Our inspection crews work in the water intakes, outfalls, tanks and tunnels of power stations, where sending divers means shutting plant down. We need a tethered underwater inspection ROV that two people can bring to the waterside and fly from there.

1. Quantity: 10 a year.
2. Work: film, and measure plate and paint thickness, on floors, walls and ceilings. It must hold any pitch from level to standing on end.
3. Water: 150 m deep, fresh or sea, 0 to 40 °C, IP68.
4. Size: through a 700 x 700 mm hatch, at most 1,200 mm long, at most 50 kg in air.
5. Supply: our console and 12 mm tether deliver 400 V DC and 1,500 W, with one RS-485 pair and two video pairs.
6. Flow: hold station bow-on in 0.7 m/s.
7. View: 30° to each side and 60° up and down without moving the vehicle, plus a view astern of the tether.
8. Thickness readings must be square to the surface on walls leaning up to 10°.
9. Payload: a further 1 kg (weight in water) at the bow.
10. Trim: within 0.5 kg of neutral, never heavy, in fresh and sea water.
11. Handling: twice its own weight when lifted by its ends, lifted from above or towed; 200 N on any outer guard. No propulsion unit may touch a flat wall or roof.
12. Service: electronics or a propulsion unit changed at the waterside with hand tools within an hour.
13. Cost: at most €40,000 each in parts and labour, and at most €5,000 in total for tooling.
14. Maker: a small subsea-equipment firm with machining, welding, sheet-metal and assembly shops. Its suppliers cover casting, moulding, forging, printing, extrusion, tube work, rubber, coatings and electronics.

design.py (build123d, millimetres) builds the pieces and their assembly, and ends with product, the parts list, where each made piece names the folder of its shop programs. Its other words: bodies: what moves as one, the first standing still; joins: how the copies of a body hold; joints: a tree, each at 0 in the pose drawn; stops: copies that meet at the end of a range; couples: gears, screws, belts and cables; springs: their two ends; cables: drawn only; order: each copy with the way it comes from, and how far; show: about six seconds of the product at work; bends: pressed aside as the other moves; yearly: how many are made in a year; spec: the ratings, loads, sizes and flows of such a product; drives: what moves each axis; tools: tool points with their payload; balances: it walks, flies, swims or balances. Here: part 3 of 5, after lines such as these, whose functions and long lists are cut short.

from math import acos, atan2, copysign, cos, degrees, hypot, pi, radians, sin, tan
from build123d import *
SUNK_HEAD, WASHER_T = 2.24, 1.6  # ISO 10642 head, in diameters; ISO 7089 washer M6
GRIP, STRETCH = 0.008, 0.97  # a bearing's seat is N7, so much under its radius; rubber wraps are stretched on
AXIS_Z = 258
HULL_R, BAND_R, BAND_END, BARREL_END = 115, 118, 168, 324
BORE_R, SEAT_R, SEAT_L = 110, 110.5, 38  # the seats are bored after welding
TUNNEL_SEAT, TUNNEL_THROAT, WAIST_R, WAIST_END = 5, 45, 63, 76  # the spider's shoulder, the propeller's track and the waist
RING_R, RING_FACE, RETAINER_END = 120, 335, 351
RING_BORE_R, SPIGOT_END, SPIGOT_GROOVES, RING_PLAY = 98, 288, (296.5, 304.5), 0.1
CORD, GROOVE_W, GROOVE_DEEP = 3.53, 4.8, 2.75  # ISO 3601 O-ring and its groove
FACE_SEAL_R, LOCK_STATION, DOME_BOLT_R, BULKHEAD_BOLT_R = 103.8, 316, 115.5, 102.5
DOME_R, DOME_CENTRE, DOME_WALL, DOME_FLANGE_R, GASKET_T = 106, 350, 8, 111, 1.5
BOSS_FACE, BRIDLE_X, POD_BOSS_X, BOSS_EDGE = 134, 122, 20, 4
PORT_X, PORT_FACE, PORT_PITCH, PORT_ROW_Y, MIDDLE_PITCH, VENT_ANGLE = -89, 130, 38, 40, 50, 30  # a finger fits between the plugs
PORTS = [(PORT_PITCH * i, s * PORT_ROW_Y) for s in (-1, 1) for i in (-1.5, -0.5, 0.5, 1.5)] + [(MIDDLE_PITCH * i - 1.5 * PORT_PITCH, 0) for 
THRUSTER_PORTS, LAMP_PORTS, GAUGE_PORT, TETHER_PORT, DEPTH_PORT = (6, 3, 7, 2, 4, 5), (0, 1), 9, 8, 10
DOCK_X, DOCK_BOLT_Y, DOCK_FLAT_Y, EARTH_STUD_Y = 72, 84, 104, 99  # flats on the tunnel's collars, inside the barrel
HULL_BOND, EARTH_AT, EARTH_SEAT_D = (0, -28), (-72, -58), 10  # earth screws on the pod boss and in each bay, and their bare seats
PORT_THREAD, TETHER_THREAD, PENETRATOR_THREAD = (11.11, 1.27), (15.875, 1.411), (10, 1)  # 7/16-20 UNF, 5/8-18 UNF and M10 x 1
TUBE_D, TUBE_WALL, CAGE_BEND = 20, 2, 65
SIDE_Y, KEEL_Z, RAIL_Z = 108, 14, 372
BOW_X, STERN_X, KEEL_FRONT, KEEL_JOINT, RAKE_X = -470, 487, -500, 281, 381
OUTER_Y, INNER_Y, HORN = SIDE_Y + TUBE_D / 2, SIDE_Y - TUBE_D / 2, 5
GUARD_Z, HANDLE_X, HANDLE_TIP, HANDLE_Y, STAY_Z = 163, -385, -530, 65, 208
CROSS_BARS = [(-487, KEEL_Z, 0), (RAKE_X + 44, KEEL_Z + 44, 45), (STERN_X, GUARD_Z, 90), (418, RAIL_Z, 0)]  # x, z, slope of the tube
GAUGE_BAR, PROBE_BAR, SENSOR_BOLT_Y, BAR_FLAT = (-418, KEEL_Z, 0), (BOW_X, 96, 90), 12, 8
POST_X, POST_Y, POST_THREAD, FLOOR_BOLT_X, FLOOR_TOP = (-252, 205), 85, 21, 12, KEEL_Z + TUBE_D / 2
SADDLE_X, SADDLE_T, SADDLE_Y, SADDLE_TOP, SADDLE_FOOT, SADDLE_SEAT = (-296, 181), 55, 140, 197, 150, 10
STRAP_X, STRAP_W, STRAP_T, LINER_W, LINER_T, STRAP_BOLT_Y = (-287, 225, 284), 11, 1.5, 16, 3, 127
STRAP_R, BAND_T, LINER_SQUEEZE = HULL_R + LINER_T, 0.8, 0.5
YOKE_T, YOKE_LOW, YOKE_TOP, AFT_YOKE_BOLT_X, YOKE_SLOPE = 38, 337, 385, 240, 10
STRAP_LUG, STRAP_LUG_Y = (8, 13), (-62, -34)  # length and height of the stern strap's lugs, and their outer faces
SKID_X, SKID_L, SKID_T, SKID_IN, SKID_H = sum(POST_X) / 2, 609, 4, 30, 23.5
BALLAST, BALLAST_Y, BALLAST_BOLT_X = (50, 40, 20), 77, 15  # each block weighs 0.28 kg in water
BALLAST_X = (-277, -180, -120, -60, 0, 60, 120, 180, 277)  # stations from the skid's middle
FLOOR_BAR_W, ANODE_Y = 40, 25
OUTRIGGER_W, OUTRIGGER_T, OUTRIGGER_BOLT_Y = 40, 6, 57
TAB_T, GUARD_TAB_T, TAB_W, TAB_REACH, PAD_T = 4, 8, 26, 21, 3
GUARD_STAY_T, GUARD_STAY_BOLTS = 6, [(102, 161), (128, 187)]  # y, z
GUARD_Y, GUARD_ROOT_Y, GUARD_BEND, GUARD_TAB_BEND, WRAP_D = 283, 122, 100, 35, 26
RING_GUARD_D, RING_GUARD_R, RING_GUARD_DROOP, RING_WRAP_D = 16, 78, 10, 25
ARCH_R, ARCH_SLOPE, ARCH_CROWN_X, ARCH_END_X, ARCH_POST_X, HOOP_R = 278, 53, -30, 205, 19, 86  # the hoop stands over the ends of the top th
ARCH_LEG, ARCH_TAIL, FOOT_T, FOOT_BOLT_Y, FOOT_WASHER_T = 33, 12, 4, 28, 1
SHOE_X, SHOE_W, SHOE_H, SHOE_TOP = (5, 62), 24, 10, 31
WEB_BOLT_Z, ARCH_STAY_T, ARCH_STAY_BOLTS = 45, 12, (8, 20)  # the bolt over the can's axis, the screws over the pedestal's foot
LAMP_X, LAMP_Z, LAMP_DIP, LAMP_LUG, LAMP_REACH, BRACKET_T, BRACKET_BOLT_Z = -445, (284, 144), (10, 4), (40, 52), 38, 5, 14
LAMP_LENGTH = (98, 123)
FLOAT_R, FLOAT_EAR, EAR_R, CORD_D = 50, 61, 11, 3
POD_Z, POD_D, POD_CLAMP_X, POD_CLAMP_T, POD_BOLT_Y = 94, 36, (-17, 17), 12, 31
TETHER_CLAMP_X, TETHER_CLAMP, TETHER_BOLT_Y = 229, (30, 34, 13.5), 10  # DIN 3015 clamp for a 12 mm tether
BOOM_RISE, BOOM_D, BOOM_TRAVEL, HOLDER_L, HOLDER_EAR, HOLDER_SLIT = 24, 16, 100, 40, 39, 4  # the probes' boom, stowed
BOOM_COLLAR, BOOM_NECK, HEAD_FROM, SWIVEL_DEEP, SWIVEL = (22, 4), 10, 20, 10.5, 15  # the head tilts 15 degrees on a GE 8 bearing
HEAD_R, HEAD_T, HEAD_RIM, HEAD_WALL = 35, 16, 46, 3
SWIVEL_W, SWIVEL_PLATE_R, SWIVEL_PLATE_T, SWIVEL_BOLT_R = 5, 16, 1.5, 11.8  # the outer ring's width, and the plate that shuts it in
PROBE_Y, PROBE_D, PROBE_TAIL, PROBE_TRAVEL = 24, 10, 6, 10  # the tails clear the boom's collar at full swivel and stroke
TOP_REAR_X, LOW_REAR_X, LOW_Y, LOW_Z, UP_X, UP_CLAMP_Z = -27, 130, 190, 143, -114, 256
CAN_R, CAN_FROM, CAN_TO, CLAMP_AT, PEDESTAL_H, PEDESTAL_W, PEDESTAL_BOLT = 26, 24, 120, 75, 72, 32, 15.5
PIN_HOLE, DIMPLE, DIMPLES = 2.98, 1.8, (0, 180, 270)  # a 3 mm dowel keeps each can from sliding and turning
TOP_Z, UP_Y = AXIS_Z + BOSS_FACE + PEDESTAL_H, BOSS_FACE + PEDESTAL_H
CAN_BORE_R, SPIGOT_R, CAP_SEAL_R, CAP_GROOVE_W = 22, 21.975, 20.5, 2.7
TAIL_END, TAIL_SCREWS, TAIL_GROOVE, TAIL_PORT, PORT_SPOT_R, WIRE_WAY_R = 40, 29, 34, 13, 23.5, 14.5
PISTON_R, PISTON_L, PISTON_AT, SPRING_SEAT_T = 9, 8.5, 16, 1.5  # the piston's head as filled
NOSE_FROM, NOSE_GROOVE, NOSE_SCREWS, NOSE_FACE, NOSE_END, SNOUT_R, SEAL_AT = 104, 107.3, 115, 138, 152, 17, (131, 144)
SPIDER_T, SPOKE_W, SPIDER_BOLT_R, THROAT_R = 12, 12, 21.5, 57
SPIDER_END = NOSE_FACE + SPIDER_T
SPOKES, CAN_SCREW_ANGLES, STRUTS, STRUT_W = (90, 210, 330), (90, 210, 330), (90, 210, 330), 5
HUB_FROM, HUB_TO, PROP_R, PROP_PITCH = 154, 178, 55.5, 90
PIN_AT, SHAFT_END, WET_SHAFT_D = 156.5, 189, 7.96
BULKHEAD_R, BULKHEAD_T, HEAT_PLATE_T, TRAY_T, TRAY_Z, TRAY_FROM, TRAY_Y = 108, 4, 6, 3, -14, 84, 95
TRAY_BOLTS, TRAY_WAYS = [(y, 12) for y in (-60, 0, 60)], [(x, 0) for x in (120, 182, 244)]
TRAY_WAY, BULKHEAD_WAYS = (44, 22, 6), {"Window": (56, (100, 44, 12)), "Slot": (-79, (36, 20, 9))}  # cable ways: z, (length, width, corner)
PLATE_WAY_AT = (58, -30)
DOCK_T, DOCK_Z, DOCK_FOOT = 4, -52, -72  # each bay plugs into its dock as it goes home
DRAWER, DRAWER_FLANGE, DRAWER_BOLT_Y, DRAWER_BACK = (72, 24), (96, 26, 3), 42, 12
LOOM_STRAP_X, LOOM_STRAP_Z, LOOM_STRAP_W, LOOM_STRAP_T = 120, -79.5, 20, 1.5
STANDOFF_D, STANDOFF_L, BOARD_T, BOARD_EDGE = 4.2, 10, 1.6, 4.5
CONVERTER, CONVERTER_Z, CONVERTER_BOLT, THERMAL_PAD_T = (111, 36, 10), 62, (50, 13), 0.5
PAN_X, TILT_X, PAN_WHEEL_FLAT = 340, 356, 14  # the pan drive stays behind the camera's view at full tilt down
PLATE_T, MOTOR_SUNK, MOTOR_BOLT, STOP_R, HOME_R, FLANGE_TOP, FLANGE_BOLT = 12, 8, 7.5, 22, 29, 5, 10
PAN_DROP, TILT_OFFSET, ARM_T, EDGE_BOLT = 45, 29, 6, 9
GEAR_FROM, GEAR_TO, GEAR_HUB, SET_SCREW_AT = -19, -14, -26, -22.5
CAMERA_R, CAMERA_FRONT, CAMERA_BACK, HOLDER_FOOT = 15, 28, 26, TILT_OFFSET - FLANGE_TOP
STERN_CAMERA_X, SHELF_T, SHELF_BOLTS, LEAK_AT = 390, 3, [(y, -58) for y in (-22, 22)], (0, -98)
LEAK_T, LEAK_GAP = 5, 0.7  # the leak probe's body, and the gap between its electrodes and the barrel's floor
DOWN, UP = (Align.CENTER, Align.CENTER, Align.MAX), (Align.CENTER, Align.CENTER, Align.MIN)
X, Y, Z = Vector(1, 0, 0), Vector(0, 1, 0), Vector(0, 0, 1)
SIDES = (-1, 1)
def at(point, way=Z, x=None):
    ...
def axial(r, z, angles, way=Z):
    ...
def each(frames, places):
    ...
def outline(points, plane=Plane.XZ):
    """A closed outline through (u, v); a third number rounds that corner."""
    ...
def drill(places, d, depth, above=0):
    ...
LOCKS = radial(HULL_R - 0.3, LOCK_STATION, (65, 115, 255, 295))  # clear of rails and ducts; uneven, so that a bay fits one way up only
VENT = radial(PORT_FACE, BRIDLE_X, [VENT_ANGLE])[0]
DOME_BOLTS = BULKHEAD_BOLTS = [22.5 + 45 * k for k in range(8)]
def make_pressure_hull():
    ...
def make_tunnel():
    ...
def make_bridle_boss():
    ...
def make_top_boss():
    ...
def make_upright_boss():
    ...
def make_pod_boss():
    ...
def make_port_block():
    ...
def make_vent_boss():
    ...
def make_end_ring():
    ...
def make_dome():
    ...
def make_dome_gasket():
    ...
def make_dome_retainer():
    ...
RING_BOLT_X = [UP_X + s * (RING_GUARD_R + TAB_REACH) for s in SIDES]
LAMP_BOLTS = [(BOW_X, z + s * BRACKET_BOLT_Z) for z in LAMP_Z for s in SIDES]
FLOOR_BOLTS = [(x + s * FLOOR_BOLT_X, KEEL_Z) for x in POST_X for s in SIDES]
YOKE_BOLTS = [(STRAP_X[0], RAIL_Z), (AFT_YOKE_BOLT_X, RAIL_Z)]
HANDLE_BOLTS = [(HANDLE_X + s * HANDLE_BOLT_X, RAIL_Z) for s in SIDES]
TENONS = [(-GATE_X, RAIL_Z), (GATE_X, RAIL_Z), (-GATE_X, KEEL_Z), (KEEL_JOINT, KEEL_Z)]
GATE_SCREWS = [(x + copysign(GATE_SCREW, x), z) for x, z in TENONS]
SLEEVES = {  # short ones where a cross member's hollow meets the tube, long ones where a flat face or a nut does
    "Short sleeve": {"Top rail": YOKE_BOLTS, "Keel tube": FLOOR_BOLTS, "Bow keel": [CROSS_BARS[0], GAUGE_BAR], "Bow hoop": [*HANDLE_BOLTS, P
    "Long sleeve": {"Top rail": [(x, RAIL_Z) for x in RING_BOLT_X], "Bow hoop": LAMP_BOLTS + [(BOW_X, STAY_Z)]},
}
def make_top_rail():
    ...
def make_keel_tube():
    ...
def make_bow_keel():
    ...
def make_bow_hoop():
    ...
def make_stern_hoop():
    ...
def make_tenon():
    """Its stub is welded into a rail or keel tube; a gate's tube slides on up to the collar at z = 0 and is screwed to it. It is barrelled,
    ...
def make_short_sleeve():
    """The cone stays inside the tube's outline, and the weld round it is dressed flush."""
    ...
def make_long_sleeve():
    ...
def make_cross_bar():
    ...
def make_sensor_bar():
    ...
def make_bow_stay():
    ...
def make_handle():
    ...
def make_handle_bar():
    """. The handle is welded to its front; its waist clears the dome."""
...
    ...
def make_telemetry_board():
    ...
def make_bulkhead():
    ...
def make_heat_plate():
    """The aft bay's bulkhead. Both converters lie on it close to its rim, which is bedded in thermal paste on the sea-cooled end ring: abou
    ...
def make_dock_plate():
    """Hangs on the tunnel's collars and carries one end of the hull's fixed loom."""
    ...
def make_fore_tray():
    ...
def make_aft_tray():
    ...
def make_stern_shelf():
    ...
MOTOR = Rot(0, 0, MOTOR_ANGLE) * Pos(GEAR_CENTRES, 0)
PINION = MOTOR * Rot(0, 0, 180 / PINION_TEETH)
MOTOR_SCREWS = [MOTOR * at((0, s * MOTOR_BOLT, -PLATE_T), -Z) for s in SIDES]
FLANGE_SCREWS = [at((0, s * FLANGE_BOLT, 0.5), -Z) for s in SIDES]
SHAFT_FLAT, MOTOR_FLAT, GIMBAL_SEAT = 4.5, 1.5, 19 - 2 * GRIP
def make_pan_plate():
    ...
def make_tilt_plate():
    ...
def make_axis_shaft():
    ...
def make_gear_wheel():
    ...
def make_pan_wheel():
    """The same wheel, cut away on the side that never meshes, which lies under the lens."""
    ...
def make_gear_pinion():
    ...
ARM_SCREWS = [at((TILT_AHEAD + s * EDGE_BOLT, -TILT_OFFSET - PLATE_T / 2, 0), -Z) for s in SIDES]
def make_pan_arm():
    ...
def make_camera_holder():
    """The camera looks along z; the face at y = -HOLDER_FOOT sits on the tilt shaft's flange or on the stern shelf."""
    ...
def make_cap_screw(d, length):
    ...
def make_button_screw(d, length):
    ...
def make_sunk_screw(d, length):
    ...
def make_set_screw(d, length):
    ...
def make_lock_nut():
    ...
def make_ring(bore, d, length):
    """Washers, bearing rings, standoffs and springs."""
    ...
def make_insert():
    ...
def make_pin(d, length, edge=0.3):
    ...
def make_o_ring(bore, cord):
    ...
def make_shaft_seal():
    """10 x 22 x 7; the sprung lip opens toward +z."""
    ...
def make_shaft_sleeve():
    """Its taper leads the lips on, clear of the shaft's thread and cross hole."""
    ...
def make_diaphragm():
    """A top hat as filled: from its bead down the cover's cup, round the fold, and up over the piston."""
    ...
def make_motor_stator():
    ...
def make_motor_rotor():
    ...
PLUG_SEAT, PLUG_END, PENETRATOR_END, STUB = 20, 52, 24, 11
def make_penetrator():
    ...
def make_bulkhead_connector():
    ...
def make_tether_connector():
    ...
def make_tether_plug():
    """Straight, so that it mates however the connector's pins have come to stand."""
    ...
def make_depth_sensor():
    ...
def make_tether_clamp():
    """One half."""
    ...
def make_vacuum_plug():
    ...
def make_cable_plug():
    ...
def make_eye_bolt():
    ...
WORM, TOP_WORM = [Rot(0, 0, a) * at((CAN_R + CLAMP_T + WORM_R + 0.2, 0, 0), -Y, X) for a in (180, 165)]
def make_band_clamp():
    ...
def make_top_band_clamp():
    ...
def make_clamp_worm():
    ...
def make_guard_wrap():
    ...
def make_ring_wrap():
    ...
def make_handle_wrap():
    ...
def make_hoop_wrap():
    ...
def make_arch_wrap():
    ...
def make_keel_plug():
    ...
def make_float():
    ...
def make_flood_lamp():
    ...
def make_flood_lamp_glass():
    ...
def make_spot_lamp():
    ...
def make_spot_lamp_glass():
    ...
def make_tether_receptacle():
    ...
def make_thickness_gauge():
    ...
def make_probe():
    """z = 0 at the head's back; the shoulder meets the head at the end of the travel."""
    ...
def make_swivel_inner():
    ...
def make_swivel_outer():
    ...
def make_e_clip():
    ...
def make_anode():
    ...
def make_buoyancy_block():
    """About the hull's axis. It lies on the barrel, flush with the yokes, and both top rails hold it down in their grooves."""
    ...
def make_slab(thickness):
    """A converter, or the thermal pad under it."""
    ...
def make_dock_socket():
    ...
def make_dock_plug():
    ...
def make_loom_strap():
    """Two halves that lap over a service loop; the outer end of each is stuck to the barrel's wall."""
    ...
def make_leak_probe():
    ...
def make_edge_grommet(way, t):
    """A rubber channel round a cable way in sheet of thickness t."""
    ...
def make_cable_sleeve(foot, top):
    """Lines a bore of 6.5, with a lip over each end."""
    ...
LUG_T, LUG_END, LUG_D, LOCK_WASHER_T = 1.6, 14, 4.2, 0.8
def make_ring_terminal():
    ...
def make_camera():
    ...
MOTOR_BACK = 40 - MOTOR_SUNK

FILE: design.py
def make_gimbal_motor():
    with BuildPart() as case:
        revolve(outline([(2.05, -MOTOR_SUNK), (11, -MOTOR_SUNK), (11, 10), (10, 10), (10, MOTOR_BACK, 1), (0, MOTOR_BACK), (0, 0), (2.05, 0)]), Axis.Z)
        drill([at((0, s * MOTOR_BOLT, -MOTOR_SUNK), -Z) for s in SIDES], 3, 5)
    return case.part


def make_gimbal_motor_shaft():
    with BuildPart() as shaft:
        with Locations((0, 0, GEAR_HUB)):
            Cylinder(1.99, -GEAR_HUB - 0.1, align=UP)
            with Locations((MOTOR_FLAT, 0)):
                Box(2, 4, 10, align=(Align.MIN, Align.CENTER, Align.MIN), mode=Mode.SUBTRACT)
    return shaft.part


# Where everything stands
ALONG = at((0, 0, 0), X, Y)
HULL = Pos(0, 0, AXIS_Z) * ALONG
BAYS = BOW, STERN = [Pos(0, 0, AXIS_Z) * Rot(0, 0, a) for a in (180, 0)]
ENDS = [bay * ALONG for bay in BAYS]
CAGE_SIDES = [at((0, s * SIDE_Y, 0), -Y, X) for s in SIDES]
CENTRE_PLANE = at((0, 0, 0), -Y, X)
TURNED = [Rot(0, 0, 180), Location()]  # port and starboard
SKIDS = [Pos(SKID_X, 0) * turn for turn in TURNED]
GUARDS = [Pos(0, 0, GUARD_Z) * Rot(a, 0, 0) for a in (180, 0)]
RING_GUARDS = [Pos(UP_X, 0, RAIL_Z) * turn for turn in TURNED]
PORT_BLOCK = at((PORT_X, 0, AXIS_Z - PORT_FACE), -Z, X)
SOCKETS = [PORT_BLOCK * Pos(x, -y) for x, y in PORTS]
DOCKS = each(ENDS, [Pos(0, DOCK_Z, DOCK_X)])
BAY_PLUGS = each(ENDS, [at((0, DOCK_Z, TRAY_FROM + TRAY_T), -Z, X)])
PLATES = [end * Pos(0, 0, z) for end, z in zip(ENDS, PLATE_FROM)]
CONVERTERS = each(PLATES[1:], [at((0, s * CONVERTER_Z, -THERMAL_PAD_T), -Z, X) for s in SIDES])

# Thrusters in this order: top, port, starboard, port upright, starboard upright, tunnel
THRUSTER_NAMES = ["top propeller", "port propeller", "starboard propeller", "port upright propeller", "starboard upright propeller", "tunnel propeller"]
RIGHT_HANDED, LEFT_HANDED = (0, 1, 3, 5), (2, 4)
MOUNTS = [at((TOP_REAR_X, 0, TOP_Z), X, Y), *[at((LOW_REAR_X, s * LOW_Y, LOW_Z), X, Y) for s in SIDES], *[at((UP_X, s * UP_Y, UP_CLAMP_Z - CLAMP_AT), Z, X * s) for s in SIDES]]
THRUSTERS = [m * Rot(0, 0, a) for m, a in zip(MOUNTS, (0, 90, -90, -90, 90))] + [at((0, SPIDER_END - TUNNEL_SEAT, AXIS_Z), -Y, X)]
PEDESTALS = each(MOUNTS, [at((0, -PEDESTAL_H, CLAMP_AT), Y, Z)])
HULL_PEDESTALS = PEDESTALS[:1] + PEDESTALS[3:]
ARCH_STAY = Pos(TOP_REAR_X + CLAMP_AT, 0, TOP_Z)

PAN_PLATE = BOW * Pos(PAN_X, 0, -PAN_DROP) * Rot(0, 0, 90)
TILT_PLATE = BOW * at((TILT_X, -TILT_OFFSET, 0), Y, -X)
AXIS_PLATES, AXIS_SHAFTS = [PAN_PLATE, TILT_PLATE], [PAN_PLATE * Rot(0, 0, 180), TILT_PLATE]
PAN_ARM = BOW * Pos(PAN_X, 0, FLANGE_TOP - PAN_DROP)
CAMERAS = [BOW * at((TILT_X, 0, 0), X, -Z), STERN * at((STERN_CAMERA_X, 0, 0), X, Y)]

LAMPS = [Pos(LAMP_X, -OUTER_Y - BRACKET_T - LAMP_REACH, z) * Rot(0, 90 - dip, 0) * Pos(0, 0, -lug) for z, dip, lug in zip(LAMP_Z, LAMP_DIP, LAMP_LUG)]
LAMP_SOCKETS = [lamp * Pos(0, 0, end - 7) for lamp, end in zip(LAMPS, LAMP_LENGTH)]
PROBE_HOLDER = at((BOW_X + BAR_FLAT, 0, PROBE_BAR[1]), -X, Z)
BOOM = PROBE_HOLDER * Pos(BOOM_RISE, 0)
PROBES = [BOOM * Pos(0, s * PROBE_Y, HEAD_FROM) for s in SIDES]
SWIVEL_PLATE = BOOM * Pos(0, 0, SWIVEL_AT + SWIVEL_W / 2)
GAUGE = Pos(GAUGE_BAR[0], 0, KEEL_Z + BAR_FLAT)
POD_CLAMPS = [Pos(POD_BOSS_X + x, 0, POD_Z) for x in POD_CLAMP_X]
GUARD_WAY = (Vector(GUARD_CORNERS[2][:3]) - Vector(GUARD_CORNERS[1][:3])).normalized()
TIES = [Pos(POST_X[0], -POST_Y, 84) * Rot(0, 0, 196), GUARDS[0] * at(Vector(GUARD_CORNERS[1][:3]) + GUARD_WAY * 32, GUARD_WAY, Z) * Rot(0, 0, -24)]
FLOATS = [tie * Pos(TUBE_D / 2 + EAR_R + 0.5, 0) * Rot(0, -90 - lean, 0) * Pos(0, 0, -FLOAT_EAR) for tie, lean in zip(TIES, (21, -18))]
SADDLE_SEATS = [Pos(x, s * POST_Y, SADDLE_FOOT + SADDLE_SEAT) for x in POST_X for s in SIDES]
# Trim for fresh water, as (side, station): level and 0.2 kg light. Sea water takes four more blocks; three more floats on the handle carry 1 kg on the probe holder.
BALLAST_PLACES = [(0, 1), (0, 6)]
FLOORS = [Pos(x, 0, KEEL_Z) for x in POST_X]
ANODE_SEAT = FLOORS[1]
TETHER_GRIP = Pos(TETHER_CLAMP_X, 0, POD_Z)


def side_bolts(points, under=0):
    return [at((p[0], s * (OUTER_Y + under), p[1]), Y * s) for s in SIDES for p in points]


CAGE_BOLTS = [b for b in CROSS_BARS if b[0] != STERN_X] + [GAUGE_BAR, PROBE_BAR, *HANDLE_BOLTS, *YOKE_BOLTS]
SLEEVE_ROWS = {name: [(tube, k, at((p[0], s * SIDE_Y, p[1]), Y * s)) for k, s in enumerate(SIDES) for tube, points in rows.items() for p in points] for name, rows in SLEEVES.items()}
SLEEVE_ROWS["Long sleeve"].append(("Arch", 0, CENTRE_PLANE * Pos(ARCH_BOLT)))
POD_BOSS = at((POD_BOSS_X, 0, AXIS_Z - BOSS_FACE), -Z, X)
# Every earth seat and its thread is bare metal, masked from anodising and paint; a serrated washer bites into seat and lug.
LUGS = each([at((DOCK_X, -EARTH_STUD_Y, AXIS_Z), X, -Z), *each(PLATES, [at((*EARTH_AT, 0), -Z, Y)])], [Pos(0, 0, LOCK_WASHER_T)])  # barrel, bow bay, stern bay
BOND_EYES = each([POD_BOSS * Pos(HULL_BOND) * Rot(0, 0, -90), at((POST_X[1], 0, FLOOR_TOP), Z, -X)], [Pos(0, 0, LOCK_WASHER_T)])


def bar_place(x, z, slope):
    return Pos(x, 0, z) * Rot(0, -slope, 0)


PLACES = {
    "Pressure hull": [HULL], "Tunnel": [at((0, 0, AXIS_Z), -Y, X)], "Port block": [PORT_BLOCK],
    "Bridle boss": [at((BRIDLE_X, s * BOSS_FACE, AXIS_Z), Y * s, X) for s in SIDES],
    "Bridle eye": [at((BRIDLE_X, s * BOSS_FACE, AXIS_Z), Y * s, Z) for s in SIDES],  # the ring lies in the plane of the pull
    "Top boss": [Pos(TOP_REAR_X + CLAMP_AT, 0, AXIS_Z + BOSS_FACE)],
    "Upright boss": [at((UP_X, s * BOSS_FACE, AXIS_Z), Y * s, X * -s) for s in SIDES],
    "Pod boss": [POD_BOSS], "Vent boss": [HULL * VENT], "Ring terminal": LUGS, "Bond eye": BOND_EYES,
    "Earth lock washer": each(LUGS + BOND_EYES, [Pos(0, 0, -LOCK_WASHER_T)]), "Earth screw": each(LUGS + BOND_EYES, [Pos(0, 0, LUG_T)]),
    "End ring": ENDS, "Dome": ENDS, "Dome retainer": ENDS, "Dome gasket": each(ENDS, [Pos(0, 0, RING_FACE + DOME_WALL - 0.15)]),
    "Hull O-ring": each(ENDS, [Pos(0, 0, z + GROOVE_W / 2) for z in SPIGOT_GROOVES]), "Dome O-ring": each(ENDS, [Pos(0, 0, RING_FACE - GROOVE_DEEP / 2)]),
    "Ring screw": each(ENDS, LOCKS), "Dome screw": each(ENDS, axial(DOME_BOLT_R, RETAINER_END, DOME_BOLTS)),
    **dict.fromkeys(("Bulkhead connector", "Cable plug"), [SOCKETS[k] for k in THRUSTER_PORTS]),
    "Lamp connector": [SOCKETS[k] for k in LAMP_PORTS], "Lamp plug": [SOCKETS[k] for k in LAMP_PORTS] + LAMP_SOCKETS,
    **dict.fromkeys(("Gauge connector", "Gauge plug"), [SOCKETS[GAUGE_PORT]]), **dict.fromkeys(("Tether connector", "Tether plug"), [SOCKETS[TETHER_PORT]]),
    "Depth sensor": [SOCKETS[DEPTH_PORT]], "Vacuum plug": [HULL * VENT],
    # cage
    **dict.fromkeys(("Top rail", "Keel tube", "Bow keel", "Bow hoop", "Stern hoop"), CAGE_SIDES), **{name: [row[2] for row in rows] for name, rows in SLEEVE_ROWS.items()},
    "Tenon": [at((x, s * SIDE_Y, z), X * copysign(1, x), Y) for s in SIDES for x, z in TENONS], "Gate screw": side_bolts(GATE_SCREWS),
    "Keel plug": [at((KEEL_FRONT, s * SIDE_Y, KEEL_Z), -X) for s in SIDES],
    "Cross bar": [bar_place(*b) for b in CROSS_BARS],
    "Sensor bar": [bar_place(*GAUGE_BAR), bar_place(*PROBE_BAR)], "Bow stay": [at((BOW_X, 0, STAY_Z), Y)],
    "Handle bar": [Pos(HANDLE_X, 0, RAIL_Z)], "Hoop wrap": CAGE_SIDES, "Handle": [Pos(0, 0, RAIL_Z)], "Handle wrap": [Pos(0, 0, RAIL_Z)], "Stern grip": [at((CROSS_BARS[3][0], -INNER_Y + 6, RAIL_Z), Y)],
    "Floor bar": FLOORS, "Outrigger": [Pos(POST_X[1], 0) * turn for turn in TURNED],
    "Fore post": [Pos(POST_X[0], s * POST_Y, POST_FOOT[0]) for s in SIDES], "Aft post": [Pos(POST_X[1], s * POST_Y, POST_FOOT[1]) for s in SIDES],
    "Fore saddle": [Pos(SADDLE_X[0], 0, AXIS_Z)], "Aft saddle": [Pos(SADDLE_X[1], 0, AXIS_Z)],
    "Fore yoke": [Pos(STRAP_X[0], 0, AXIS_Z)], "Aft yoke": [Pos(STRAP_X[2], 0, AXIS_Z)],
    "Saddle strap": [Pos(x, 0, AXIS_Z) for x in STRAP_X[:2]], "Stern strap": [Pos(STRAP_X[2], 0, AXIS_Z)], "Strap liner": [HULL * Pos(0, 0, x - LINER_W / 2) for x in STRAP_X],
    "Skid": SKIDS, "Ballast block": [Pos(SKID_X + BALLAST_X[i], SIDES[k] * BALLAST_Y, SKID_T) for k, i in BALLAST_PLACES],
    "Anode": [ANODE_SEAT * Pos(0, s * ANODE_Y, TUBE_D / 2) for s in SIDES], "Anode screw": each([ANODE_SEAT], UNDER_SCREWS),
    "Buoyancy block": [Pos(0, 0, AXIS_Z)],

    "Cage bolt": side_bolts(CAGE_BOLTS),
    "Stern strap bolt": [Pos(STRAP_X[2], 0, AXIS_Z) * STRAP_SCREW], "Skid bolt": side_bolts(FLOOR_BOLTS, SKID_T), "Stern tab bolt": side_bolts(CROSS_BARS[2:3], TAB_T), "Stay screw": side_bolts([(BOW_X, STAY_Z)]),
    "Post screw": [at((x, s * POST_Y, KEEL_Z - 3), -Z) for x in POST_X for s in SIDES], "Saddle washer": SADDLE_SEATS, "Saddle screw": each(SADDLE_SEATS, [Pos(0, 0, WASHER_T)]),
    "Outrigger screw": [Pos(POST_X[1], s * OUTRIGGER_BOLT_Y, POST_FOOT[1]) for s in SIDES],
    "Strap screw": [Pos(x, s * STRAP_BOLT_Y, SADDLE_TOP + STRAP_T) for x in STRAP_X[:2] for s in SIDES],
    # guards and arch
    "Side guard": GUARDS, "Guard wrap": GUARDS, "Stern tab": GUARDS, "Ring guard": RING_GUARDS, "Ring wrap": RING_GUARDS,
    "Guard tab": [at((SADDLE_X[0] + SADDLE_T, s * GUARD_ROOT_Y, GUARD_Z), X, Z) for s in SIDES] + each(RING_GUARDS, [at((s * RING_GUARD_R, OUTER_Y + PAD_T, 0), Y, X * s) for s in SIDES]),
    "Guard screw": [at((SADDLE_X[0] + SADDLE_T + GUARD_TAB_T, s * GUARD_ROOT_Y, GUARD_Z + TAB_REACH), X) for s in SIDES],
    "Guard stay": [at((SADDLE_X[1] - GUARD_STAY_T / 2, 0, 0), X * s, Y * s) for s in SIDES],
    "Guard stay screw": [at((SADDLE_X[1] - GUARD_STAY_T, s * y, z), -X) for s in SIDES for y, z in GUARD_STAY_BOLTS],
    "Rail pad": [at((x, s * (OUTER_Y + PAD_T), RAIL_Z), Y * s, X) for s in SIDES for x in RING_BOLT_X],
    "Ring bolt": side_bolts([(x, RAIL_Z) for x in RING_BOLT_X], PAD_T + GUARD_TAB_T), "Ring nut": [at((x, s * INNER_Y, RAIL_Z), Y * -s) for s in SIDES for x in RING_BOLT_X],
    "Arch": [CENTRE_PLANE], "Arch wrap": [CENTRE_PLANE], "Duct hoop": [at((ARCH_END_X, 0, TOP_Z), X, Y)], "Arch post": [Pos(ARCH_POST_X, 0, TOP_Z + SHOE_TOP)],
    "Arch shoe": [Pos(0, 0, TOP_Z)], "Arch web": [Pos(0, 0, TOP_Z)], "Port arch foot": [Pos(STRAP_X[0], 0, YOKE_TOP)], "Starboard arch foot": [Pos(STRAP_X[0], 0, YOKE_TOP)],
    **{name: [Pos(STRAP_X[0], s * FOOT_BOLT_Y, YOKE_TOP + FOOT_T + z) for s in SIDES] for name, z in (("Foot washer", 0), ("Foot screw", FOOT_WASHER_T))},
    "Arch stay": [ARCH_STAY], "Arch stay screw": each([ARCH_STAY], STAY_SCREWS), "Web bolt": [ARCH_STAY * at((0, -TAB_T / 2, WEB_BOLT_Z), -Y)],
    "Arch bolt": [at((ARCH_BOLT.X, -TUBE_D / 2 - FOOT_T, ARCH_BOLT.Y), -Y)], "Arch nut": [at((ARCH_BOLT.X, TUBE_D / 2 + FOOT_T, ARCH_BOLT.Y), Y)],
    # lamps, sensors and floats
    "Lamp bracket": [at((BOW_X, -OUTER_Y, z), -Y, X) for z in LAMP_Z], "Bracket screw": [at((x, -INNER_Y, z), Y) for x, z in LAMP_BOLTS], "Lamp screw": [at((LAMP_X, -OUTER_Y, z), Y) for z in LAMP_Z],
    "Flood lamp": LAMPS[:1], "Flood lamp glass": LAMPS[:1], "Spot lamp": LAMPS[1:], "Spot lamp glass": LAMPS[1:],
    "Probe holder": [PROBE_HOLDER], "Holder screw": [at((BOW_X - BAR_FLAT, s * SENSOR_BOLT_Y, PROBE_BAR[1]), -X) for s in SIDES], "Boom clamp screw": [PROBE_HOLDER * HOLDER_PINCH],
    "Probe boom": [BOOM], "Boom washer": [BOOM * at((0, 0, BOOM_END), -Z)], "Boom screw": [BOOM * at((0, 0, BOOM_END - WASHER_T), -Z)], "Swivel pad": [BOOM * Pos(0, 0, BOOM_COLLAR[1] - 0.2)],
    **dict.fromkeys(("Swivel inner", "Swivel outer"), [BOOM * Pos(0, 0, SWIVEL_AT)]), "Swivel washer": [BOOM * Pos(0, 0, SWIVEL_AT + 4)], "Swivel screw": [BOOM * Pos(0, 0, SWIVEL_AT + 4.8)],
    "Swivel plate": [SWIVEL_PLATE], "Swivel plate screw": each([SWIVEL_PLATE * Pos(0, 0, SWIVEL_PLATE_T)], SWIVEL_BOLTS),
    "Probe head": [BOOM * Pos(0, 0, HEAD_FROM)], "Thickness probe": PROBES, "Probe spring": each(PROBES, [Pos(0, 0, HEAD_T)]), "Probe clip": each(PROBES, [Pos(0, 0, -1)]),
    "Thickness gauge": [GAUGE], "Gauge screw": [GAUGE * at((0, s * SENSOR_BOLT_Y, -2 * BAR_FLAT), -Z) for s in SIDES],
    "Tether clamp": [TETHER_GRIP, TETHER_GRIP * Rot(180, 0, 0)], "Tether clamp screw": [TETHER_GRIP * at((0, s * TETHER_BOLT_Y, -TETHER_CLAMP[2]), -Z) for s in SIDES],
    "Tether receptacle": [at((POD_BOSS_X, 0, POD_Z), X)], "Pod clamp": POD_CLAMPS, "Pinch screw": each(POD_CLAMPS, [POD_PINCH]),
    "Pod screw": each(POD_CLAMPS, [at((0, s * POD_BOLT_Y, POD_DROP - 6), -Z) for s in SIDES]),
    "Float": FLOATS, "Float lashing": each(TIES, [Pos(4, 0)]),
    # thrusters
    "Top pedestal": HULL_PEDESTALS[:1], "Pedestal": HULL_PEDESTALS[1:], "Pedestal screw": each(HULL_PEDESTALS, PEDESTAL_SEATS), "Can dowel": each(PEDESTALS, [Pos(0, 0, PEDESTAL_H - CAN_R + DIMPLE - 10.2)]),
    "Stern pedestal": PEDESTALS[1:3], "Stern pedestal screw": each(each(PEDESTALS[1:3], STERN_PEDESTAL_FEET), [Pos(0, 0, OUTRIGGER_T)]),
    "Top band clamp": each(MOUNTS[:1], [Pos(0, 0, CLAMP_AT)]), "Band clamp": each(MOUNTS[1:], [Pos(0, 0, CLAMP_AT)]),
    "Top clamp worm": each(MOUNTS[:1], [Pos(0, 0, CLAMP_AT) * TOP_WORM]), "Clamp worm": each(MOUNTS[1:], [Pos(0, 0, CLAMP_AT) * WORM]),
    "Motor can": THRUSTERS, "Tail cap": THRUSTERS, "Nose cap": THRUSTERS, "Motor stator": THRUSTERS, "Motor rotor": THRUSTERS, "Propeller shaft": THRUSTERS, "Spider": THRUSTERS[:5], "Tunnel spider": THRUSTERS[5:],
    "Can screw": each(THRUSTERS, CAN_SCREWS), "Cap O-ring": each(THRUSTERS, [Pos(0, 0, z + CAP_GROOVE_W / 2) for z in (TAIL_GROOVE, NOSE_GROOVE)]), "Penetrator": each(THRUSTERS, [PENETRATOR]),
    **{f"Nose bearing {ring}": each(THRUSTERS, [Pos(0, 0, NOSE_FROM)]) for ring in ("inner", "outer")},
    **{f"Tail bearing {ring}": each(THRUSTERS, [Pos(0, 0, TAIL_END - 5)]) for ring in ("inner", "outer")},
    "Diaphragm": each(THRUSTERS, [WELL]), "Compensator piston": each(THRUSTERS, [WELL * Pos(0, 0, PISTON_AT)]), "Compensator spring": each(THRUSTERS, [WELL * Pos(0, 0, SPRING_SEAT_T)]),
    "Diaphragm cover": THRUSTERS, "Cover screw": each(THRUSTERS, COVER_SCREWS), "Oil screw": each(THRUSTERS, [FILL_SCREW, BLEED_SCREW]), "Shaft sleeve": each(THRUSTERS, [Pos(0, 0, NOSE_FROM + 7)]),
    # back to back: one lip faces the oil, the other the sea
    "Shaft seal": each(THRUSTERS, [at((0, 0, SEAL_AT[0] + 7), -Z), Pos(0, 0, SEAL_AT[1])]), "Seal spacer": each(THRUSTERS, [Pos(0, 0, SEAL_AT[0] + 7)]),
    "Spider screw": each(THRUSTERS, axial(SPIDER_BOLT_R, SPIDER_END, SPOKES)), "Drive pin": each(THRUSTERS, [at((-10, 0, PIN_AT), X)]),
    "Right propeller": [THRUSTERS[k] for k in RIGHT_HANDED], "Left propeller": [THRUSTERS[k] for k in LEFT_HANDED],
    "Propeller washer": each(THRUSTERS, [Pos(0, 0, HUB_TO)]), "Propeller nut": each(THRUSTERS, [Pos(0, 0, HUB_TO + WASHER_T)]),
    "Duct": THRUSTERS[:3], "Stator vanes": THRUSTERS[:3], "Duct screw": each(THRUSTERS[:3], DUCT_SCREWS), "Vane insert": each(THRUSTERS[:3], VANE_INSERTS), "Vane screw": each(THRUSTERS[:3], VANE_BOLTS),
    "Upright duct": THRUSTERS[3:5], "Upright duct screw": each(THRUSTERS[3:5], SHROUD_SCREWS),
    # inside the hull
    "Dock plate": each(ENDS, [Pos(0, 0, DOCK_X)]), "Dock screw": each(ENDS, [Pos(s * DOCK_BOLT_Y, 0, DOCK_X + DOCK_T) for s in SIDES]), "Dock socket": DOCKS, "Dock plug": BAY_PLUGS,
    "Drawer screw": each(DOCKS + BAY_PLUGS, [at((s * DRAWER_BOLT_Y, 0, -DRAWER_FLANGE[2]), -Z) for s in SIDES]), "Loom strap": each(ENDS, [Pos(0, 0, LOOM_STRAP_X)]),
    "Bulkhead": PLATES[:1], "Heat plate": PLATES[1:], "Bulkhead screw": each(PLATES, axial(BULKHEAD_BOLT_R, 0, BULKHEAD_BOLTS, -Z)),
    "Tray grommet": each(BAYS, [Pos(*p, TRAY_Z) for p in TRAY_WAYS]), **{f"{name} grommet": [PLATES[0] * Pos(0, z)] for name, (z, _) in BULKHEAD_WAYS.items()}, "Plate grommet": [PLATES[1] * Pos(PLATE_WAY_AT)],
    "Fore tray": [BOW], "Aft tray": [STERN], "Tray screw": each(PLATES, [at((*p, -TRAY_T), -Z) for p in TRAY_BOLTS]),
    **{f"{kind.capitalize()} board": each([bay], BOARD_PLACES[kind]) for bay, kinds in zip(BAYS, BAY_BOARDS) for kind in kinds},
    "Standoff": [bay * p * Pos(0, 0, -STANDOFF_L) for bay, kinds in zip(BAYS, BAY_BOARDS) for kind in kinds for p in BOARD_FEET[kind]],
    "Board screw": [bay * p * Pos(0, 0, BOARD_T) for bay, kinds in zip(BAYS, BAY_BOARDS) for kind in kinds for p in BOARD_FEET[kind]],
    "Bus converter": CONVERTERS, "Thermal pad": each(CONVERTERS, [Pos(0, 0, -THERMAL_PAD_T)]), "Converter screw": each(CONVERTERS, [Pos(*p, CONVERTER[2]) for p in CONVERTER_BOLTS]),
    "Leak probe": each(PLATES, [at((*LEAK_AT, 0), -Z, X)]), "Leak probe screw": each(PLATES, [at((*LEAK_AT, -LEAK_T), -Z)]),
    "Stern shelf": [STERN], "Shelf grommet": [STERN * Pos(STERN_CAMERA_X, 0, -HOLDER_FOOT - SHELF_T)], "Shelf screw": [STERN * at((SPIGOT_END + SHELF_T, y, z), X) for y, z in SHELF_BOLTS],
    "Stern camera screw": [STERN * at((STERN_CAMERA_X, s * FLANGE_BOLT, -HOLDER_FOOT - SHELF_T), -Z) for s in SIDES],
    "Camera holder": CAMERAS, "Camera": CAMERAS, "Camera set screw": each(CAMERAS, [at((0, CAMERA_R - 0.05 + 5, 0), Y)]),
    "Pan plate": [PAN_PLATE], "Tilt plate": [TILT_PLATE], "Pan arm": [PAN_ARM], "Axis shaft": AXIS_SHAFTS, "Pan wheel": AXIS_SHAFTS[:1], "Gear wheel": AXIS_SHAFTS[1:],
    **{f"Gimbal bearing {ring}": each(AXIS_PLATES, [Pos(0, 0, -10), Pos(0, 0, -5)]) for ring in ("inner", "outer")},
    "Gimbal motor": each(AXIS_PLATES, [MOTOR]), "Gimbal motor shaft": each(AXIS_PLATES, [PINION]), "Gear pinion": each(AXIS_PLATES, [PINION]),
    "Motor screw": each(AXIS_PLATES, MOTOR_SCREWS), "Flange screw": each(AXIS_SHAFTS, FLANGE_SCREWS), "Arm screw": each([PAN_ARM], ARM_SCREWS),
    "Pan plate screw": [BOW * at((BULKHEAD_FROM, y, z), -X) for y, z in PAN_BOLTS],
    "Wheel set screw": each(AXIS_SHAFTS, [at((SHAFT_FLAT + 5, 0, SET_SCREW_AT), X)]), "Pinion set screw": each(AXIS_PLATES, [PINION * at((MOTOR_FLAT + 5, 0, SET_SCREW_AT), X)]),
    "Cable sleeve": AXIS_SHAFTS, "Stop pin": each(AXIS_SHAFTS, [Pos(0, -STOP_R, GEAR_FROM)]), "Home magnet": each(AXIS_SHAFTS, [Pos(0, -HOME_R, GEAR_TO - 2)]), "Home switch": each(AXIS_SHAFTS, [Pos(0, -HOME_R, -PLATE_T)]),
}
PLACES["Ballast screw"] = each(PLACES["Ballast block"], [at((s * BALLAST_BOLT_X, 0, -SKID_T), -Z) for s in SIDES])


def copies(name, piece):
    return [place * piece for place in PLACES[name]]


if __name__ == "__main__":
    assembly = Compound(children=[
        *copies("Pressure hull", make_pressure_hull()),  # Pressure hull
        *copies("Tunnel", make_tunnel()),  # Tunnel
        *copies("Port block", make_port_block()),  # Port block
        *copies("Bridle boss", make_bridle_boss()),  # Bridle boss
        *copies("Top boss", make_top_boss()),  # Top boss
        *copies("Upright boss", make_upright_boss()),  # Upright boss
        *copies("Pod boss", make_pod_boss()),  # Pod boss
        *copies("Vent boss", make_vent_boss()),  # Vent boss
        *copies("End ring", make_end_ring()),  # End ring
        *copies("Dome", make_dome()),  # Dome
        *copies("Dome retainer", make_dome_retainer()),  # Dome retainer
        *copies("Dome gasket", make_dome_gasket()),  # Dome gasket
        *copies("Bow hoop", make_bow_hoop()),  # Bow hoop
        *copies("Bow keel", make_bow_keel()),  # Bow keel
        *copies("Stern hoop", make_stern_hoop()),  # Stern hoop
        *copies("Top rail", make_top_rail()),  # Top rail
        *copies("Tenon", make_tenon()),  # Tenon
        *copies("Short sleeve", make_short_sleeve()),  # Short sleeve
        *copies("Long sleeve", make_long_sleeve()),  # Long sleeve
        *copies("Keel tube", make_keel_tube()),  # Keel tube
        *copies("Cross bar", make_cross_bar()),  # Cross bar
        *copies("Sensor bar", make_sensor_bar()),  # Sensor bar
        *copies("Bow stay", make_bow_stay()),  # Bow stay
        *copies("Handle", make_handle()),  # Handle
        *copies("Handle bar", make_handle_bar()),  # Handle bar
        *copies("Floor bar", make_floor_bar()),  # Floor bar
        *copies("Outrigger", make_outrigger()),  # Outrigger
        *copies("Fore post", make_fore_post()),  # Fore post
        *copies("Aft post", make_aft_post()),  # Aft post
        *copies("Fore saddle", make_fore_saddle()),  # Fore saddle
        *copies("Aft saddle", make_aft_saddle()),  # Aft saddle
        *copies("Fore yoke", make_fore_yoke()),  # Fore yoke
        *copies("Aft yoke", make_aft_yoke()),  # Aft yoke
        *copies("Saddle strap", make_saddle_strap()),  # Saddle strap
        *copies("Stern strap", make_stern_strap()),  # Stern strap
        *copies("Skid", make_skid()),  # Skid
        *copies("Ballast block", make_ballast_block()),  # Ballast block
        *copies("Side guard", make_side_guard()),  # Side guard
        *copies("Stern tab", make_stern_tab()),  # Stern tab
        *copies("Ring guard", make_ring_guard()),  # Ring guard
        *copies("Guard tab", make_guard_tab()),  # Guard tab
        *copies("Rail pad", make_rail_pad()),  # Rail pad
        *copies("Guard stay", make_guard_stay()),  # Guard stay
        *copies("Arch", make_arch()),  # Arch
        *copies("Duct hoop", make_duct_hoop()),  # Duct hoop
        *copies("Arch post", make_arch_post()),  # Arch post
        *copies("Arch shoe", make_arch_shoe()),  # Arch shoe
        *copies("Arch web", make_arch_web()),  # Arch web
        *copies("Arch stay", make_arch_stay()),  # Arch stay
        *copies("Port arch foot", make_port_arch_foot()),  # Port arch foot
        *copies("Starboard arch foot", make_starboard_arch_foot()),  # Starboard arch foot
        *copies("Lamp bracket", make_lamp_bracket()),  # Lamp bracket
        *copies("Probe holder", make_probe_holder()),  # Probe holder
        *copies("Probe boom", make_probe_boom()),  # Probe boom
        *copies("Probe head", make_probe_head()),  # Probe head
        *copies("Swivel plate", make_swivel_plate()),  # Swivel plate
        *copies("Pod clamp", make_pod_clamp()),  # Pod clamp
        *copies("Pedestal", make_pedestal()),  # Pedestal
        *copies("Top pedestal", make_top_pedestal()),  # Top pedestal
        *copies("Stern pedestal", make_stern_pedestal()),  # Stern pedestal
        *copies("Motor can", make_motor_can()),  # Motor can
        *copies("Tail cap", make_tail_cap()),  # Tail cap
        *copies("Diaphragm cover", make_diaphragm_cover()),  # Diaphragm cover
        *copies("Compensator piston", make_compensator_piston()),  # Compensator piston
        *copies("Compensator spring", make_compensator_spring()),  # Compensator spring
        *copies("Nose cap", make_nose_cap()),  # Nose cap
        *copies("Propeller shaft", make_propeller_shaft()),  # Propeller shaft
        *copies("Spider", make_spider()),  # Spider
        *copies("Tunnel spider", make_tunnel_spider()),  # Tunnel spider
        *copies("Seal spacer", make_seal_spacer()),  # Seal spacer
        *copies("Right propeller", make_right_propeller()),  # Right propeller
        *copies("Left propeller", make_left_propeller()),  # Left propeller
        *copies("Duct", make_duct()),  # Duct
        *copies("Stator vanes", make_stator_vanes()),  # Stator vanes
        *copies("Upright duct", make_upright_duct()),  # Upright duct
        *copies("Bulkhead", make_bulkhead()),  # Bulkhead
        *copies("Heat plate", make_heat_plate()),  # Heat plate
        *copies("Dock plate", make_dock_plate()),  # Dock plate
        *copies("Fore tray", make_fore_tray()),  # Fore tray
        *copies("Aft tray", make_aft_tray()),  # Aft tray
        *copies("Driver board", make_driver_board()),  # Driver board
        *copies("Power board", make_power_board()),  # Power board
        *copies("Controller board", make_controller_board()),  # Controller board
        *copies("Telemetry board", make_telemetry_board()),  # Telemetry board
        *copies("Stern shelf", make_stern_shelf()),  # Stern shelf
        *copies("Camera holder", make_camera_holder()),  # Camera holder
        *copies("Pan plate", make_pan_plate()),  # Pan plate
        *copies("Tilt plate", make_tilt_plate()),  # Tilt plate
        *copies("Pan arm", make_pan_arm()),  # Pan arm
        *copies("Axis shaft", make_axis_shaft()),  # Axis shaft
        *copies("Gear wheel", make_gear_wheel()),  # Gear wheel
        *copies("Pan wheel", make_pan_wheel()),  # Pan wheel
        *copies("Gear pinion", make_gear_pinion()),  # Gear pinion
        *copies("Probe spring", make_probe_spring()),  # Probe spring
        *copies("Hull O-ring", make_o_ring(2 * (SEAT_R - GROOVE_DEEP), CORD)),  # Hull O-ring
        *copies("Dome O-ring", make_o_ring(2 * FACE_SEAL_R - GROOVE_W, CORD)),  # Dome O-ring
        *copies("Cap O-ring", make_o_ring(41, 2)),  # Cap O-ring
        *copies("Bridle eye", make_eye_bolt()),  # Bridle eye
        *copies("Bulkhead connector", make_bulkhead_connector()),  # Bulkhead connector
        *copies("Lamp connector", make_bulkhead_connector()),  # Lamp connector
        *copies("Gauge connector", make_bulkhead_connector()),  # Gauge connector
        *copies("Tether connector", make_tether_connector()),  # Tether connector
        *copies("Vacuum plug", make_vacuum_plug()),  # Vacuum plug
        *copies("Cable plug", make_cable_plug()),  # Cable plug
        *copies("Lamp plug", make_cable_plug()),  # Lamp plug
        *copies("Gauge plug", make_cable_plug()),  # Gauge plug
        *copies("Tether plug", make_tether_plug()),  # Tether plug
        *copies("Tether receptacle", make_tether_receptacle()),  # Tether receptacle
        *copies("Tether clamp", make_tether_clamp()),  # Tether clamp
        *copies("Dock socket", make_dock_socket()),  # Dock socket
        *copies("Dock plug", make_dock_plug()),  # Dock plug
        *copies("Loom strap", make_loom_strap()),  # Loom strap
        *copies("Penetrator", make_penetrator()),  # Penetrator
        *copies("Handle wrap", make_handle_wrap()),  # Handle wrap
        *copies("Hoop wrap", make_hoop_wrap()),  # Hoop wrap
        *copies("Guard wrap", make_guard_wrap()),  # Guard wrap
        *copies("Ring wrap", make_ring_wrap()),  # Ring wrap
        *copies("Arch wrap", make_arch_wrap()),  # Arch wrap
        *copies("Stern grip", make_ring(TUBE_D * STRETCH, 34, 2 * INNER_Y - 12)),  # Stern grip
        *copies("Strap liner", make_ring(2 * HULL_R, 2 * (STRAP_R + LINER_SQUEEZE), LINER_W)),  # Strap liner
        *copies("Anode", make_anode()),  # Anode
        *copies("Ring nut", make_lock_nut()),  # Ring nut
        *copies("Arch nut", make_lock_nut()),  # Arch nut
        *copies("Propeller nut", make_lock_nut()),  # Propeller nut
        *copies("Propeller washer", make_ring(6.4, 12, WASHER_T)),  # Propeller washer
        *copies("Saddle washer", make_ring(6.4, 12, WASHER_T)),  # Saddle washer
        *copies("Drive pin", make_pin(3, 20)),  # Drive pin
        *copies("Can dowel", make_pin(3, 10)),  # Can dowel
        *copies("Keel plug", make_keel_plug()),  # Keel plug
        *copies("Stop pin", make_pin(3, 10)),  # Stop pin
        *copies("Flood lamp", make_flood_lamp()),  # Flood lamp
        *copies("Flood lamp glass", make_flood_lamp_glass()),  # Flood lamp glass
        *copies("Spot lamp", make_spot_lamp()),  # Spot lamp
        *copies("Spot lamp glass", make_spot_lamp_glass()),  # Spot lamp glass
        *copies("Thickness probe", make_probe()),  # Thickness probe
        *copies("Probe clip", make_e_clip()),  # Probe clip
        *copies("Swivel inner", make_swivel_inner()),  # Swivel inner
        *copies("Swivel outer", make_swivel_outer()),  # Swivel outer
        *copies("Swivel pad", make_ring(BOOM_NECK + 0.2, BOOM_COLLAR[0], HEAD_FROM - BOOM_COLLAR[1] + 0.4)),  # Swivel pad
        *copies("Swivel washer", make_ring(4.3, 9, 0.8)),  # Swivel washer
        *copies("Boom washer", make_ring(6.4, 18, WASHER_T)),  # Boom washer
        *copies("Thickness gauge", make_thickness_gauge()),  # Thickness gauge
        *copies("Depth sensor", make_depth_sensor()),  # Depth sensor
        *copies("Float", make_float()),  # Float
        *copies("Buoyancy block", make_buoyancy_block()),  # Buoyancy block
        *copies("Float lashing", make_o_ring(28, CORD_D)),  # Float lashing
        *copies("Top band clamp", make_top_band_clamp()),  # Top band clamp
        *copies("Top clamp worm", make_clamp_worm()),  # Top clamp worm
        *copies("Band clamp", make_band_clamp()),  # Band clamp
        *copies("Clamp worm", make_clamp_worm()),  # Clamp worm
        *copies("Cable sleeve", make_cable_sleeve(GEAR_HUB, FLANGE_TOP + 2)),  # Cable sleeve
        *copies("Tray grommet", make_edge_grommet(TRAY_WAY, TRAY_T)),  # Tray grommet
        *copies("Window grommet", make_edge_grommet(BULKHEAD_WAYS["Window"][1], BULKHEAD_T)),  # Window grommet
        *copies("Slot grommet", make_edge_grommet(BULKHEAD_WAYS["Slot"][1], BULKHEAD_T)),  # Slot grommet
        *copies("Plate grommet", make_edge_grommet(BULKHEAD_WAYS["Slot"][1], HEAT_PLATE_T)),  # Plate grommet
        *copies("Ring terminal", make_ring_terminal()),  # Ring terminal
        *copies("Bond eye", make_ring_terminal()),  # Bond eye
        *copies("Earth lock washer", make_ring(4.3, 8, LOCK_WASHER_T)),  # Earth lock washer
        *copies("Shelf grommet", make_cable_sleeve(0, SHELF_T)),  # Shelf grommet
        *copies("Motor stator", make_motor_stator()),  # Motor stator
        *copies("Motor rotor", make_motor_rotor()),  # Motor rotor
        *copies("Nose bearing inner", make_ring(8, 12.5, 7)),  # Nose bearing inner
        *copies("Nose bearing outer", make_ring(12.6, 22, 7)),  # Nose bearing outer
        *copies("Tail bearing inner", make_ring(8, 10.6, 5)),  # Tail bearing inner
        *copies("Tail bearing outer", make_ring(10.7, 16, 5)),  # Tail bearing outer

        *copies("Gimbal bearing inner", make_ring(10, 12.9, 5)),  # Gimbal bearing inner
        *copies("Gimbal bearing outer", make_ring(13, 19, 5)),  # Gimbal bearing outer
        *copies("Shaft seal", make_shaft_seal()),  # Shaft seal
        *copies("Shaft sleeve", make_shaft_sleeve()),  # Shaft sleeve
        *copies("Diaphragm", make_diaphragm()),  # Diaphragm
        *copies("Vane insert", make_insert()),  # Vane insert
        *copies("Standoff", make_ring(3, STANDOFF_D, STANDOFF_L)),  # Standoff
        *copies("Bus converter", make_slab(CONVERTER[2])),  # Bus converter
        *copies("Thermal pad", make_slab(THERMAL_PAD_T)),  # Thermal pad
        *copies("Leak probe", make_leak_probe()),  # Leak probe
        *copies("Camera", make_camera()),  # Camera
        *copies("Gimbal motor", make_gimbal_motor()),  # Gimbal motor
        *copies("Gimbal motor shaft", make_gimbal_motor_shaft()),  # Gimbal motor shaft
        *copies("Home magnet", make_pin(4, 2, 0.1)),  # Home magnet
        *copies("Home switch", make_pin(4.9, PLATE_T)),  # Home switch
        *copies("Ring screw", make_sunk_screw(4, 10)),  # Ring screw
        *copies("Dome screw", make_cap_screw(5, 25)),  # Dome screw
        *copies("Cage bolt", make_button_screw(6, 35)),  # Cage bolt
        *copies("Stern strap bolt", make_cap_screw(6, 35)),  # Stern strap bolt
        *copies("Skid bolt", make_button_screw(6, 40)),  # Skid bolt
        *copies("Stern tab bolt", make_button_screw(6, 40)),  # Stern tab bolt
        *copies("Stay screw", make_button_screw(5, 30)),  # Stay screw
        *copies("Post screw", make_cap_screw(6, 30)),  # Post screw
        *copies("Saddle screw", make_cap_screw(6, 30)),  # Saddle screw
        *copies("Outrigger screw", make_cap_screw(6, 20)),  # Outrigger screw
        *copies("Strap screw", make_cap_screw(5, 16)),  # Strap screw
        *copies("Guard screw", make_cap_screw(6, 25)),  # Guard screw
        *copies("Guard stay screw", make_cap_screw(6, 25)),  # Guard stay screw
        *copies("Gate screw", make_button_screw(6, 16)),  # Gate screw
        *copies("Earth screw", make_cap_screw(4, 8)),  # Earth screw
        *copies("Ring bolt", make_button_screw(6, 40)),  # Ring bolt
        *copies("Foot washer", make_ring(5.3, 15, FOOT_WASHER_T)),  # Foot washer
        *copies("Foot screw", make_cap_screw(5, 14)),  # Foot screw
        *copies("Arch bolt", make_button_screw(6, 40)),  # Arch bolt
        *copies("Bracket screw", make_button_screw(5, 25)),  # Bracket screw
        *copies("Lamp screw", make_cap_screw(6, 14)),  # Lamp screw
        *copies("Holder screw", make_button_screw(5, 30)),  # Holder screw
        *copies("Gauge screw", make_button_screw(5, 25)),  # Gauge screw
        *copies("Pinch screw", make_cap_screw(4, 20)),  # Pinch screw
        *copies("Pod screw", make_cap_screw(5, 16)),  # Pod screw
        *copies("Pedestal screw", make_cap_screw(5, 45)),  # Pedestal screw
        *copies("Can screw", make_sunk_screw(3, 10)),  # Can screw
        *copies("Spider screw", make_cap_screw(3, 20)),  # Spider screw
        *copies("Duct screw", make_sunk_screw(4, 20)),  # Duct screw
        *copies("Vane screw", make_sunk_screw(4, 16)),  # Vane screw
        *copies("Upright duct screw", make_sunk_screw(4, 16)),  # Upright duct screw
        *copies("Bulkhead screw", make_cap_screw(4, 12)),  # Bulkhead screw
        *copies("Tray screw", make_cap_screw(4, 8)),  # Tray screw
        *copies("Stern pedestal screw", make_cap_screw(5, 16)),  # Stern pedestal screw
        *copies("Board screw", make_cap_screw(3, 8)),  # Board screw
        *copies("Converter screw", make_cap_screw(3, 16)),  # Converter screw
        *copies("Leak probe screw", make_cap_screw(3, 8)),  # Leak probe screw
        *copies("Shelf screw", make_cap_screw(4, 8)),  # Shelf screw
        *copies("Stern camera screw", make_cap_screw(3, 8)),  # Stern camera screw
        *copies("Camera set screw", make_set_screw(3, 5)),  # Camera set screw
        *copies("Motor screw", make_sunk_screw(3, 8)),  # Motor screw
        *copies("Flange screw", make_sunk_screw(3, 10)),  # Flange screw
        *copies("Arm screw", make_sunk_screw(3, 12)),  # Arm screw
        *copies("Pan plate screw", make_cap_screw(3, 10)),  # Pan plate screw
        *copies("Wheel set screw", make_set_screw(3, 5)),  # Wheel set screw
        *copies("Pinion set screw", make_set_screw(3, 5)),  # Pinion set screw
        *copies("Ballast screw", make_sunk_screw(4, 12)),  # Ballast screw
        *copies("Anode screw", make_cap_screw(4, 20)),  # Anode screw
        *copies("Arch stay screw", make_cap_screw(6, 25)),  # Arch stay screw
        *copies("Web bolt", make_button_screw(6, 20)),  # Web bolt
        *copies("Tether clamp screw", make_cap_screw(6, 45)),  # Tether clamp screw
        *copies("Boom clamp screw", make_cap_screw(5, 20)),  # Boom clamp screw
        *copies("Boom screw", make_button_screw(6, 12)),  # Boom screw
        *copies("Swivel screw", make_button_screw(4, 10)),  # Swivel screw
        *copies("Cover screw", make_sunk_screw(3, 10)),  # Cover screw
        *copies("Oil screw", make_button_screw(4, 6)),  # Oil screw
        *copies("Swivel plate screw", make_cap_screw(3, 10)),  # Swivel plate screw
        *copies("Dock screw", make_cap_screw(4, 10)),  # Dock screw
        *copies("Drawer screw", make_cap_screw(3, 8)),  # Drawer screw
    ])


# The product
AL, SHEET, TUBE, STAINLESS, ACETAL = "aluminium 6061-T6", "aluminium 5052-H32", "aluminium 6061-T4", "stainless steel 316", "acetal (POM)"
YELLOW, BLACK, BLUE, BLACK_PLASTIC, RUBBER = "#f0c000 paint", "#16191b paint", "#1470c8 plastic", "black plastic", "black rubber"
ANODISED, SILVER, GOLD, BARE, BRIGHT = "#1c1e20 anodised", "anodised aluminium", "#a8842c anodised", "aluminium", "stainless steel"
THRUSTER_MOTOR = "frameless brushless motor 44 x 45, bore 12, 48 V, 4 A, 0.6 N m, 3000 rpm, Hall sensors"
GIMBAL_MOTOR = "geared stepper motor 22 mm, 12 V, planetary gearbox 20:1, 0.12 N m, with encoder"
CLAMP, LONG_CLAMP = "worm-drive band clamp 45-65 x 9, stainless", "worm-drive band clamp 50-70 x 9, stainless"
FLOOD, SPOT = "underwater flood lamp 48 V 40 W, 300 m", "underwater spot lamp 48 V 40 W, 300 m"
STRAP, SWIVEL_BEARING = "band clamp 11 x 0.8 with M6 tension screw, stainless", "spherical plain bearing GE 8, stainless with PTFE liner"
DRAWER_CONNECTOR = "floating drawer connector, {}, 75 ways, 600 V 13 A, earth mates first"


def made(folder, material, finish):
    return {"folder": folder, "material": material, "finish": finish}


def bought(name, material, finish, grams=None, *threads):
    return {"bought": name, "material": material, "finish": finish, **({"grams": grams} if grams else {}), **({"threads": list(threads)} if threads else {})}


def solid_wrap(name, grams):
    """Thermoplastic rubber of 0.96 g/cm3 without cells: it all but floats, and keeps its volume at any depth."""
    return bought(f"solid TPV {name}", "TPE", RUBBER, grams)


def fastener(name):
    return bought(name, STAINLESS, BRIGHT)


def thread(male, d, pitch, start, end):
    return {"male": male, "d": d, "pitch": pitch, "from": list(start), "to": list(end)}


def stub(size):
    return thread(True, *size, (0, 0, 0), (0, 0, -STUB))


def socket(z):
    return thread(True, 15, 1, (0, 0, z), (0, 0, z + PLUG_SEAT - 7))


def wet_mate(pins):
    """Thrusters, lamps and gauge each have their own number of pins, so that no plug fits another's port."""
    return bought(f"wet-mate bulkhead connector, {pins} pins, 10 A, 7/16-20 UNF, with O-ring", STAINLESS, BRIGHT, 28, stub(PORT_THREAD), socket(7))


def wet_plug(pins):
    return bought(f"wet-mate cable plug, {pins} pins, keyed, with locking sleeve", "moulded polyurethane", BLACK_PLASTIC, 16, thread(False, 15, 1, (0, 0, 9), (0, 0, PLUG_SEAT)))


def lug(k):
    return thread(False, 6, 1, (0, LAMP_REACH, LAMP_LUG[k]), (0, LAMP_REACH - 11, LAMP_LUG[k]))


PIECES = {
    "Pressure hull": made("pressure_hull", AL, YELLOW),
    "Tunnel": made("tunnel", AL, YELLOW),
    "Port block": made("port_block", AL, YELLOW),
    "Bridle boss": made("bridle_boss", AL, YELLOW),
    "Top boss": made("top_boss", AL, YELLOW),
    "Upright boss": made("upright_boss", AL, YELLOW),
    "Pod boss": made("pod_boss", AL, YELLOW),
    "Vent boss": made("vent_boss", AL, YELLOW),
    "End ring": made("end_ring", AL, YELLOW),
    "Dome": made("dome", "acrylic", "clear"),
    "Dome retainer": made("dome_retainer", AL, SILVER),
    "Dome gasket": made("dome_gasket", "rubber EPDM", RUBBER),
    "Bow hoop": made("bow_hoop", TUBE, BLACK),
    "Bow keel": made("bow_keel", TUBE, BLACK),
    "Stern hoop": made("stern_hoop", TUBE, BLACK),
    "Top rail": made("top_rail", TUBE, BLACK),
    "Tenon": made("tenon", AL, BLACK),
    "Short sleeve": made("short_sleeve", AL, BLACK),
    "Long sleeve": made("long_sleeve", AL, BLACK),
    "Keel tube": made("keel_tube", TUBE, BLACK),
    "Cross bar": made("cross_bar", AL, BLACK),
    "Sensor bar": made("sensor_bar", AL, BLACK),
    "Bow stay": made("bow_stay", AL, BLACK),
    "Handle": made("handle", TUBE, BLACK),
    "Handle bar": made("handle_bar", AL, BLACK),
    "Floor bar": made("floor_bar", AL, BLACK),
    "Outrigger": made("outrigger", SHEET, YELLOW),
    "Fore post": made("fore_post", AL, BLACK),
    "Aft post": made("aft_post", AL, BLACK),
    "Fore saddle": made("fore_saddle", ACETAL, BLACK_PLASTIC),
    "Aft saddle": made("aft_saddle", ACETAL, BLACK_PLASTIC),
    "Fore yoke": made("fore_yoke", AL, BLACK),
    "Aft yoke": made("aft_yoke", AL, BLACK),
    "Saddle strap": made("saddle_strap", STAINLESS, BRIGHT),
    "Stern strap": bought(STRAP, STAINLESS, BRIGHT, 85, thread(False, 6, 1, *[(0, STRAP_LUG_Y[1] - d, STRAP_SCREW.position.Z) for d in (STRAP_LUG[0], 0)])),
    "Skid": made("skid", SHEET, BLACK),
    "Ballast block": made("ballast_block", STAINLESS, BRIGHT),
    "Side guard": made("side_guard", TUBE, YELLOW),
    "Stern tab": made("stern_tab", SHEET, BLACK),
    "Ring guard": made("ring_guard", TUBE, YELLOW),
    "Guard tab": made("guard_tab", AL, BLACK),
    "Rail pad": made("rail_pad", AL, BLACK),
    "Guard stay": made("guard_stay", SHEET, BLACK),
    "Arch": made("arch", TUBE, YELLOW),
    "Duct hoop": made("duct_hoop", TUBE, BLACK),
    "Arch post": made("arch_post", AL, YELLOW),
    "Arch shoe": made("arch_shoe", AL, YELLOW),
    "Arch web": made("arch_web", SHEET, BLACK),
    "Arch stay": made("arch_stay", AL, BLACK),
    "Port arch foot": made("port_arch_foot", SHEET, YELLOW),
    "Starboard arch foot": made("starboard_arch_foot", SHEET, YELLOW),
    "Lamp bracket": made("lamp_bracket", SHEET, BLACK),
    "Probe holder": made("probe_holder", AL, ANODISED),
    "Probe boom": made("probe_boom", AL, ANODISED),
    "Probe head": made("probe_head", ACETAL, BLACK_PLASTIC),
    "Swivel plate": made("swivel_plate", STAINLESS, BRIGHT),
    "Pod clamp": made("pod_clamp", AL, GOLD),
    "Pedestal": made("pedestal", AL, YELLOW),
    "Top pedestal": made("top_pedestal", AL, YELLOW),
    "Stern pedestal": made("stern_pedestal", AL, YELLOW),
    "Motor can": made("motor_can", AL, ANODISED),
    "Tail cap": made("tail_cap", AL, ANODISED),
    "Diaphragm cover": made("diaphragm_cover", AL, ANODISED),
    "Compensator piston": made("compensator_piston", ACETAL, "white plastic"),
    "Compensator spring": made("compensator_spring", STAINLESS, BRIGHT),
    "Nose cap": made("nose_cap", AL, ANODISED),
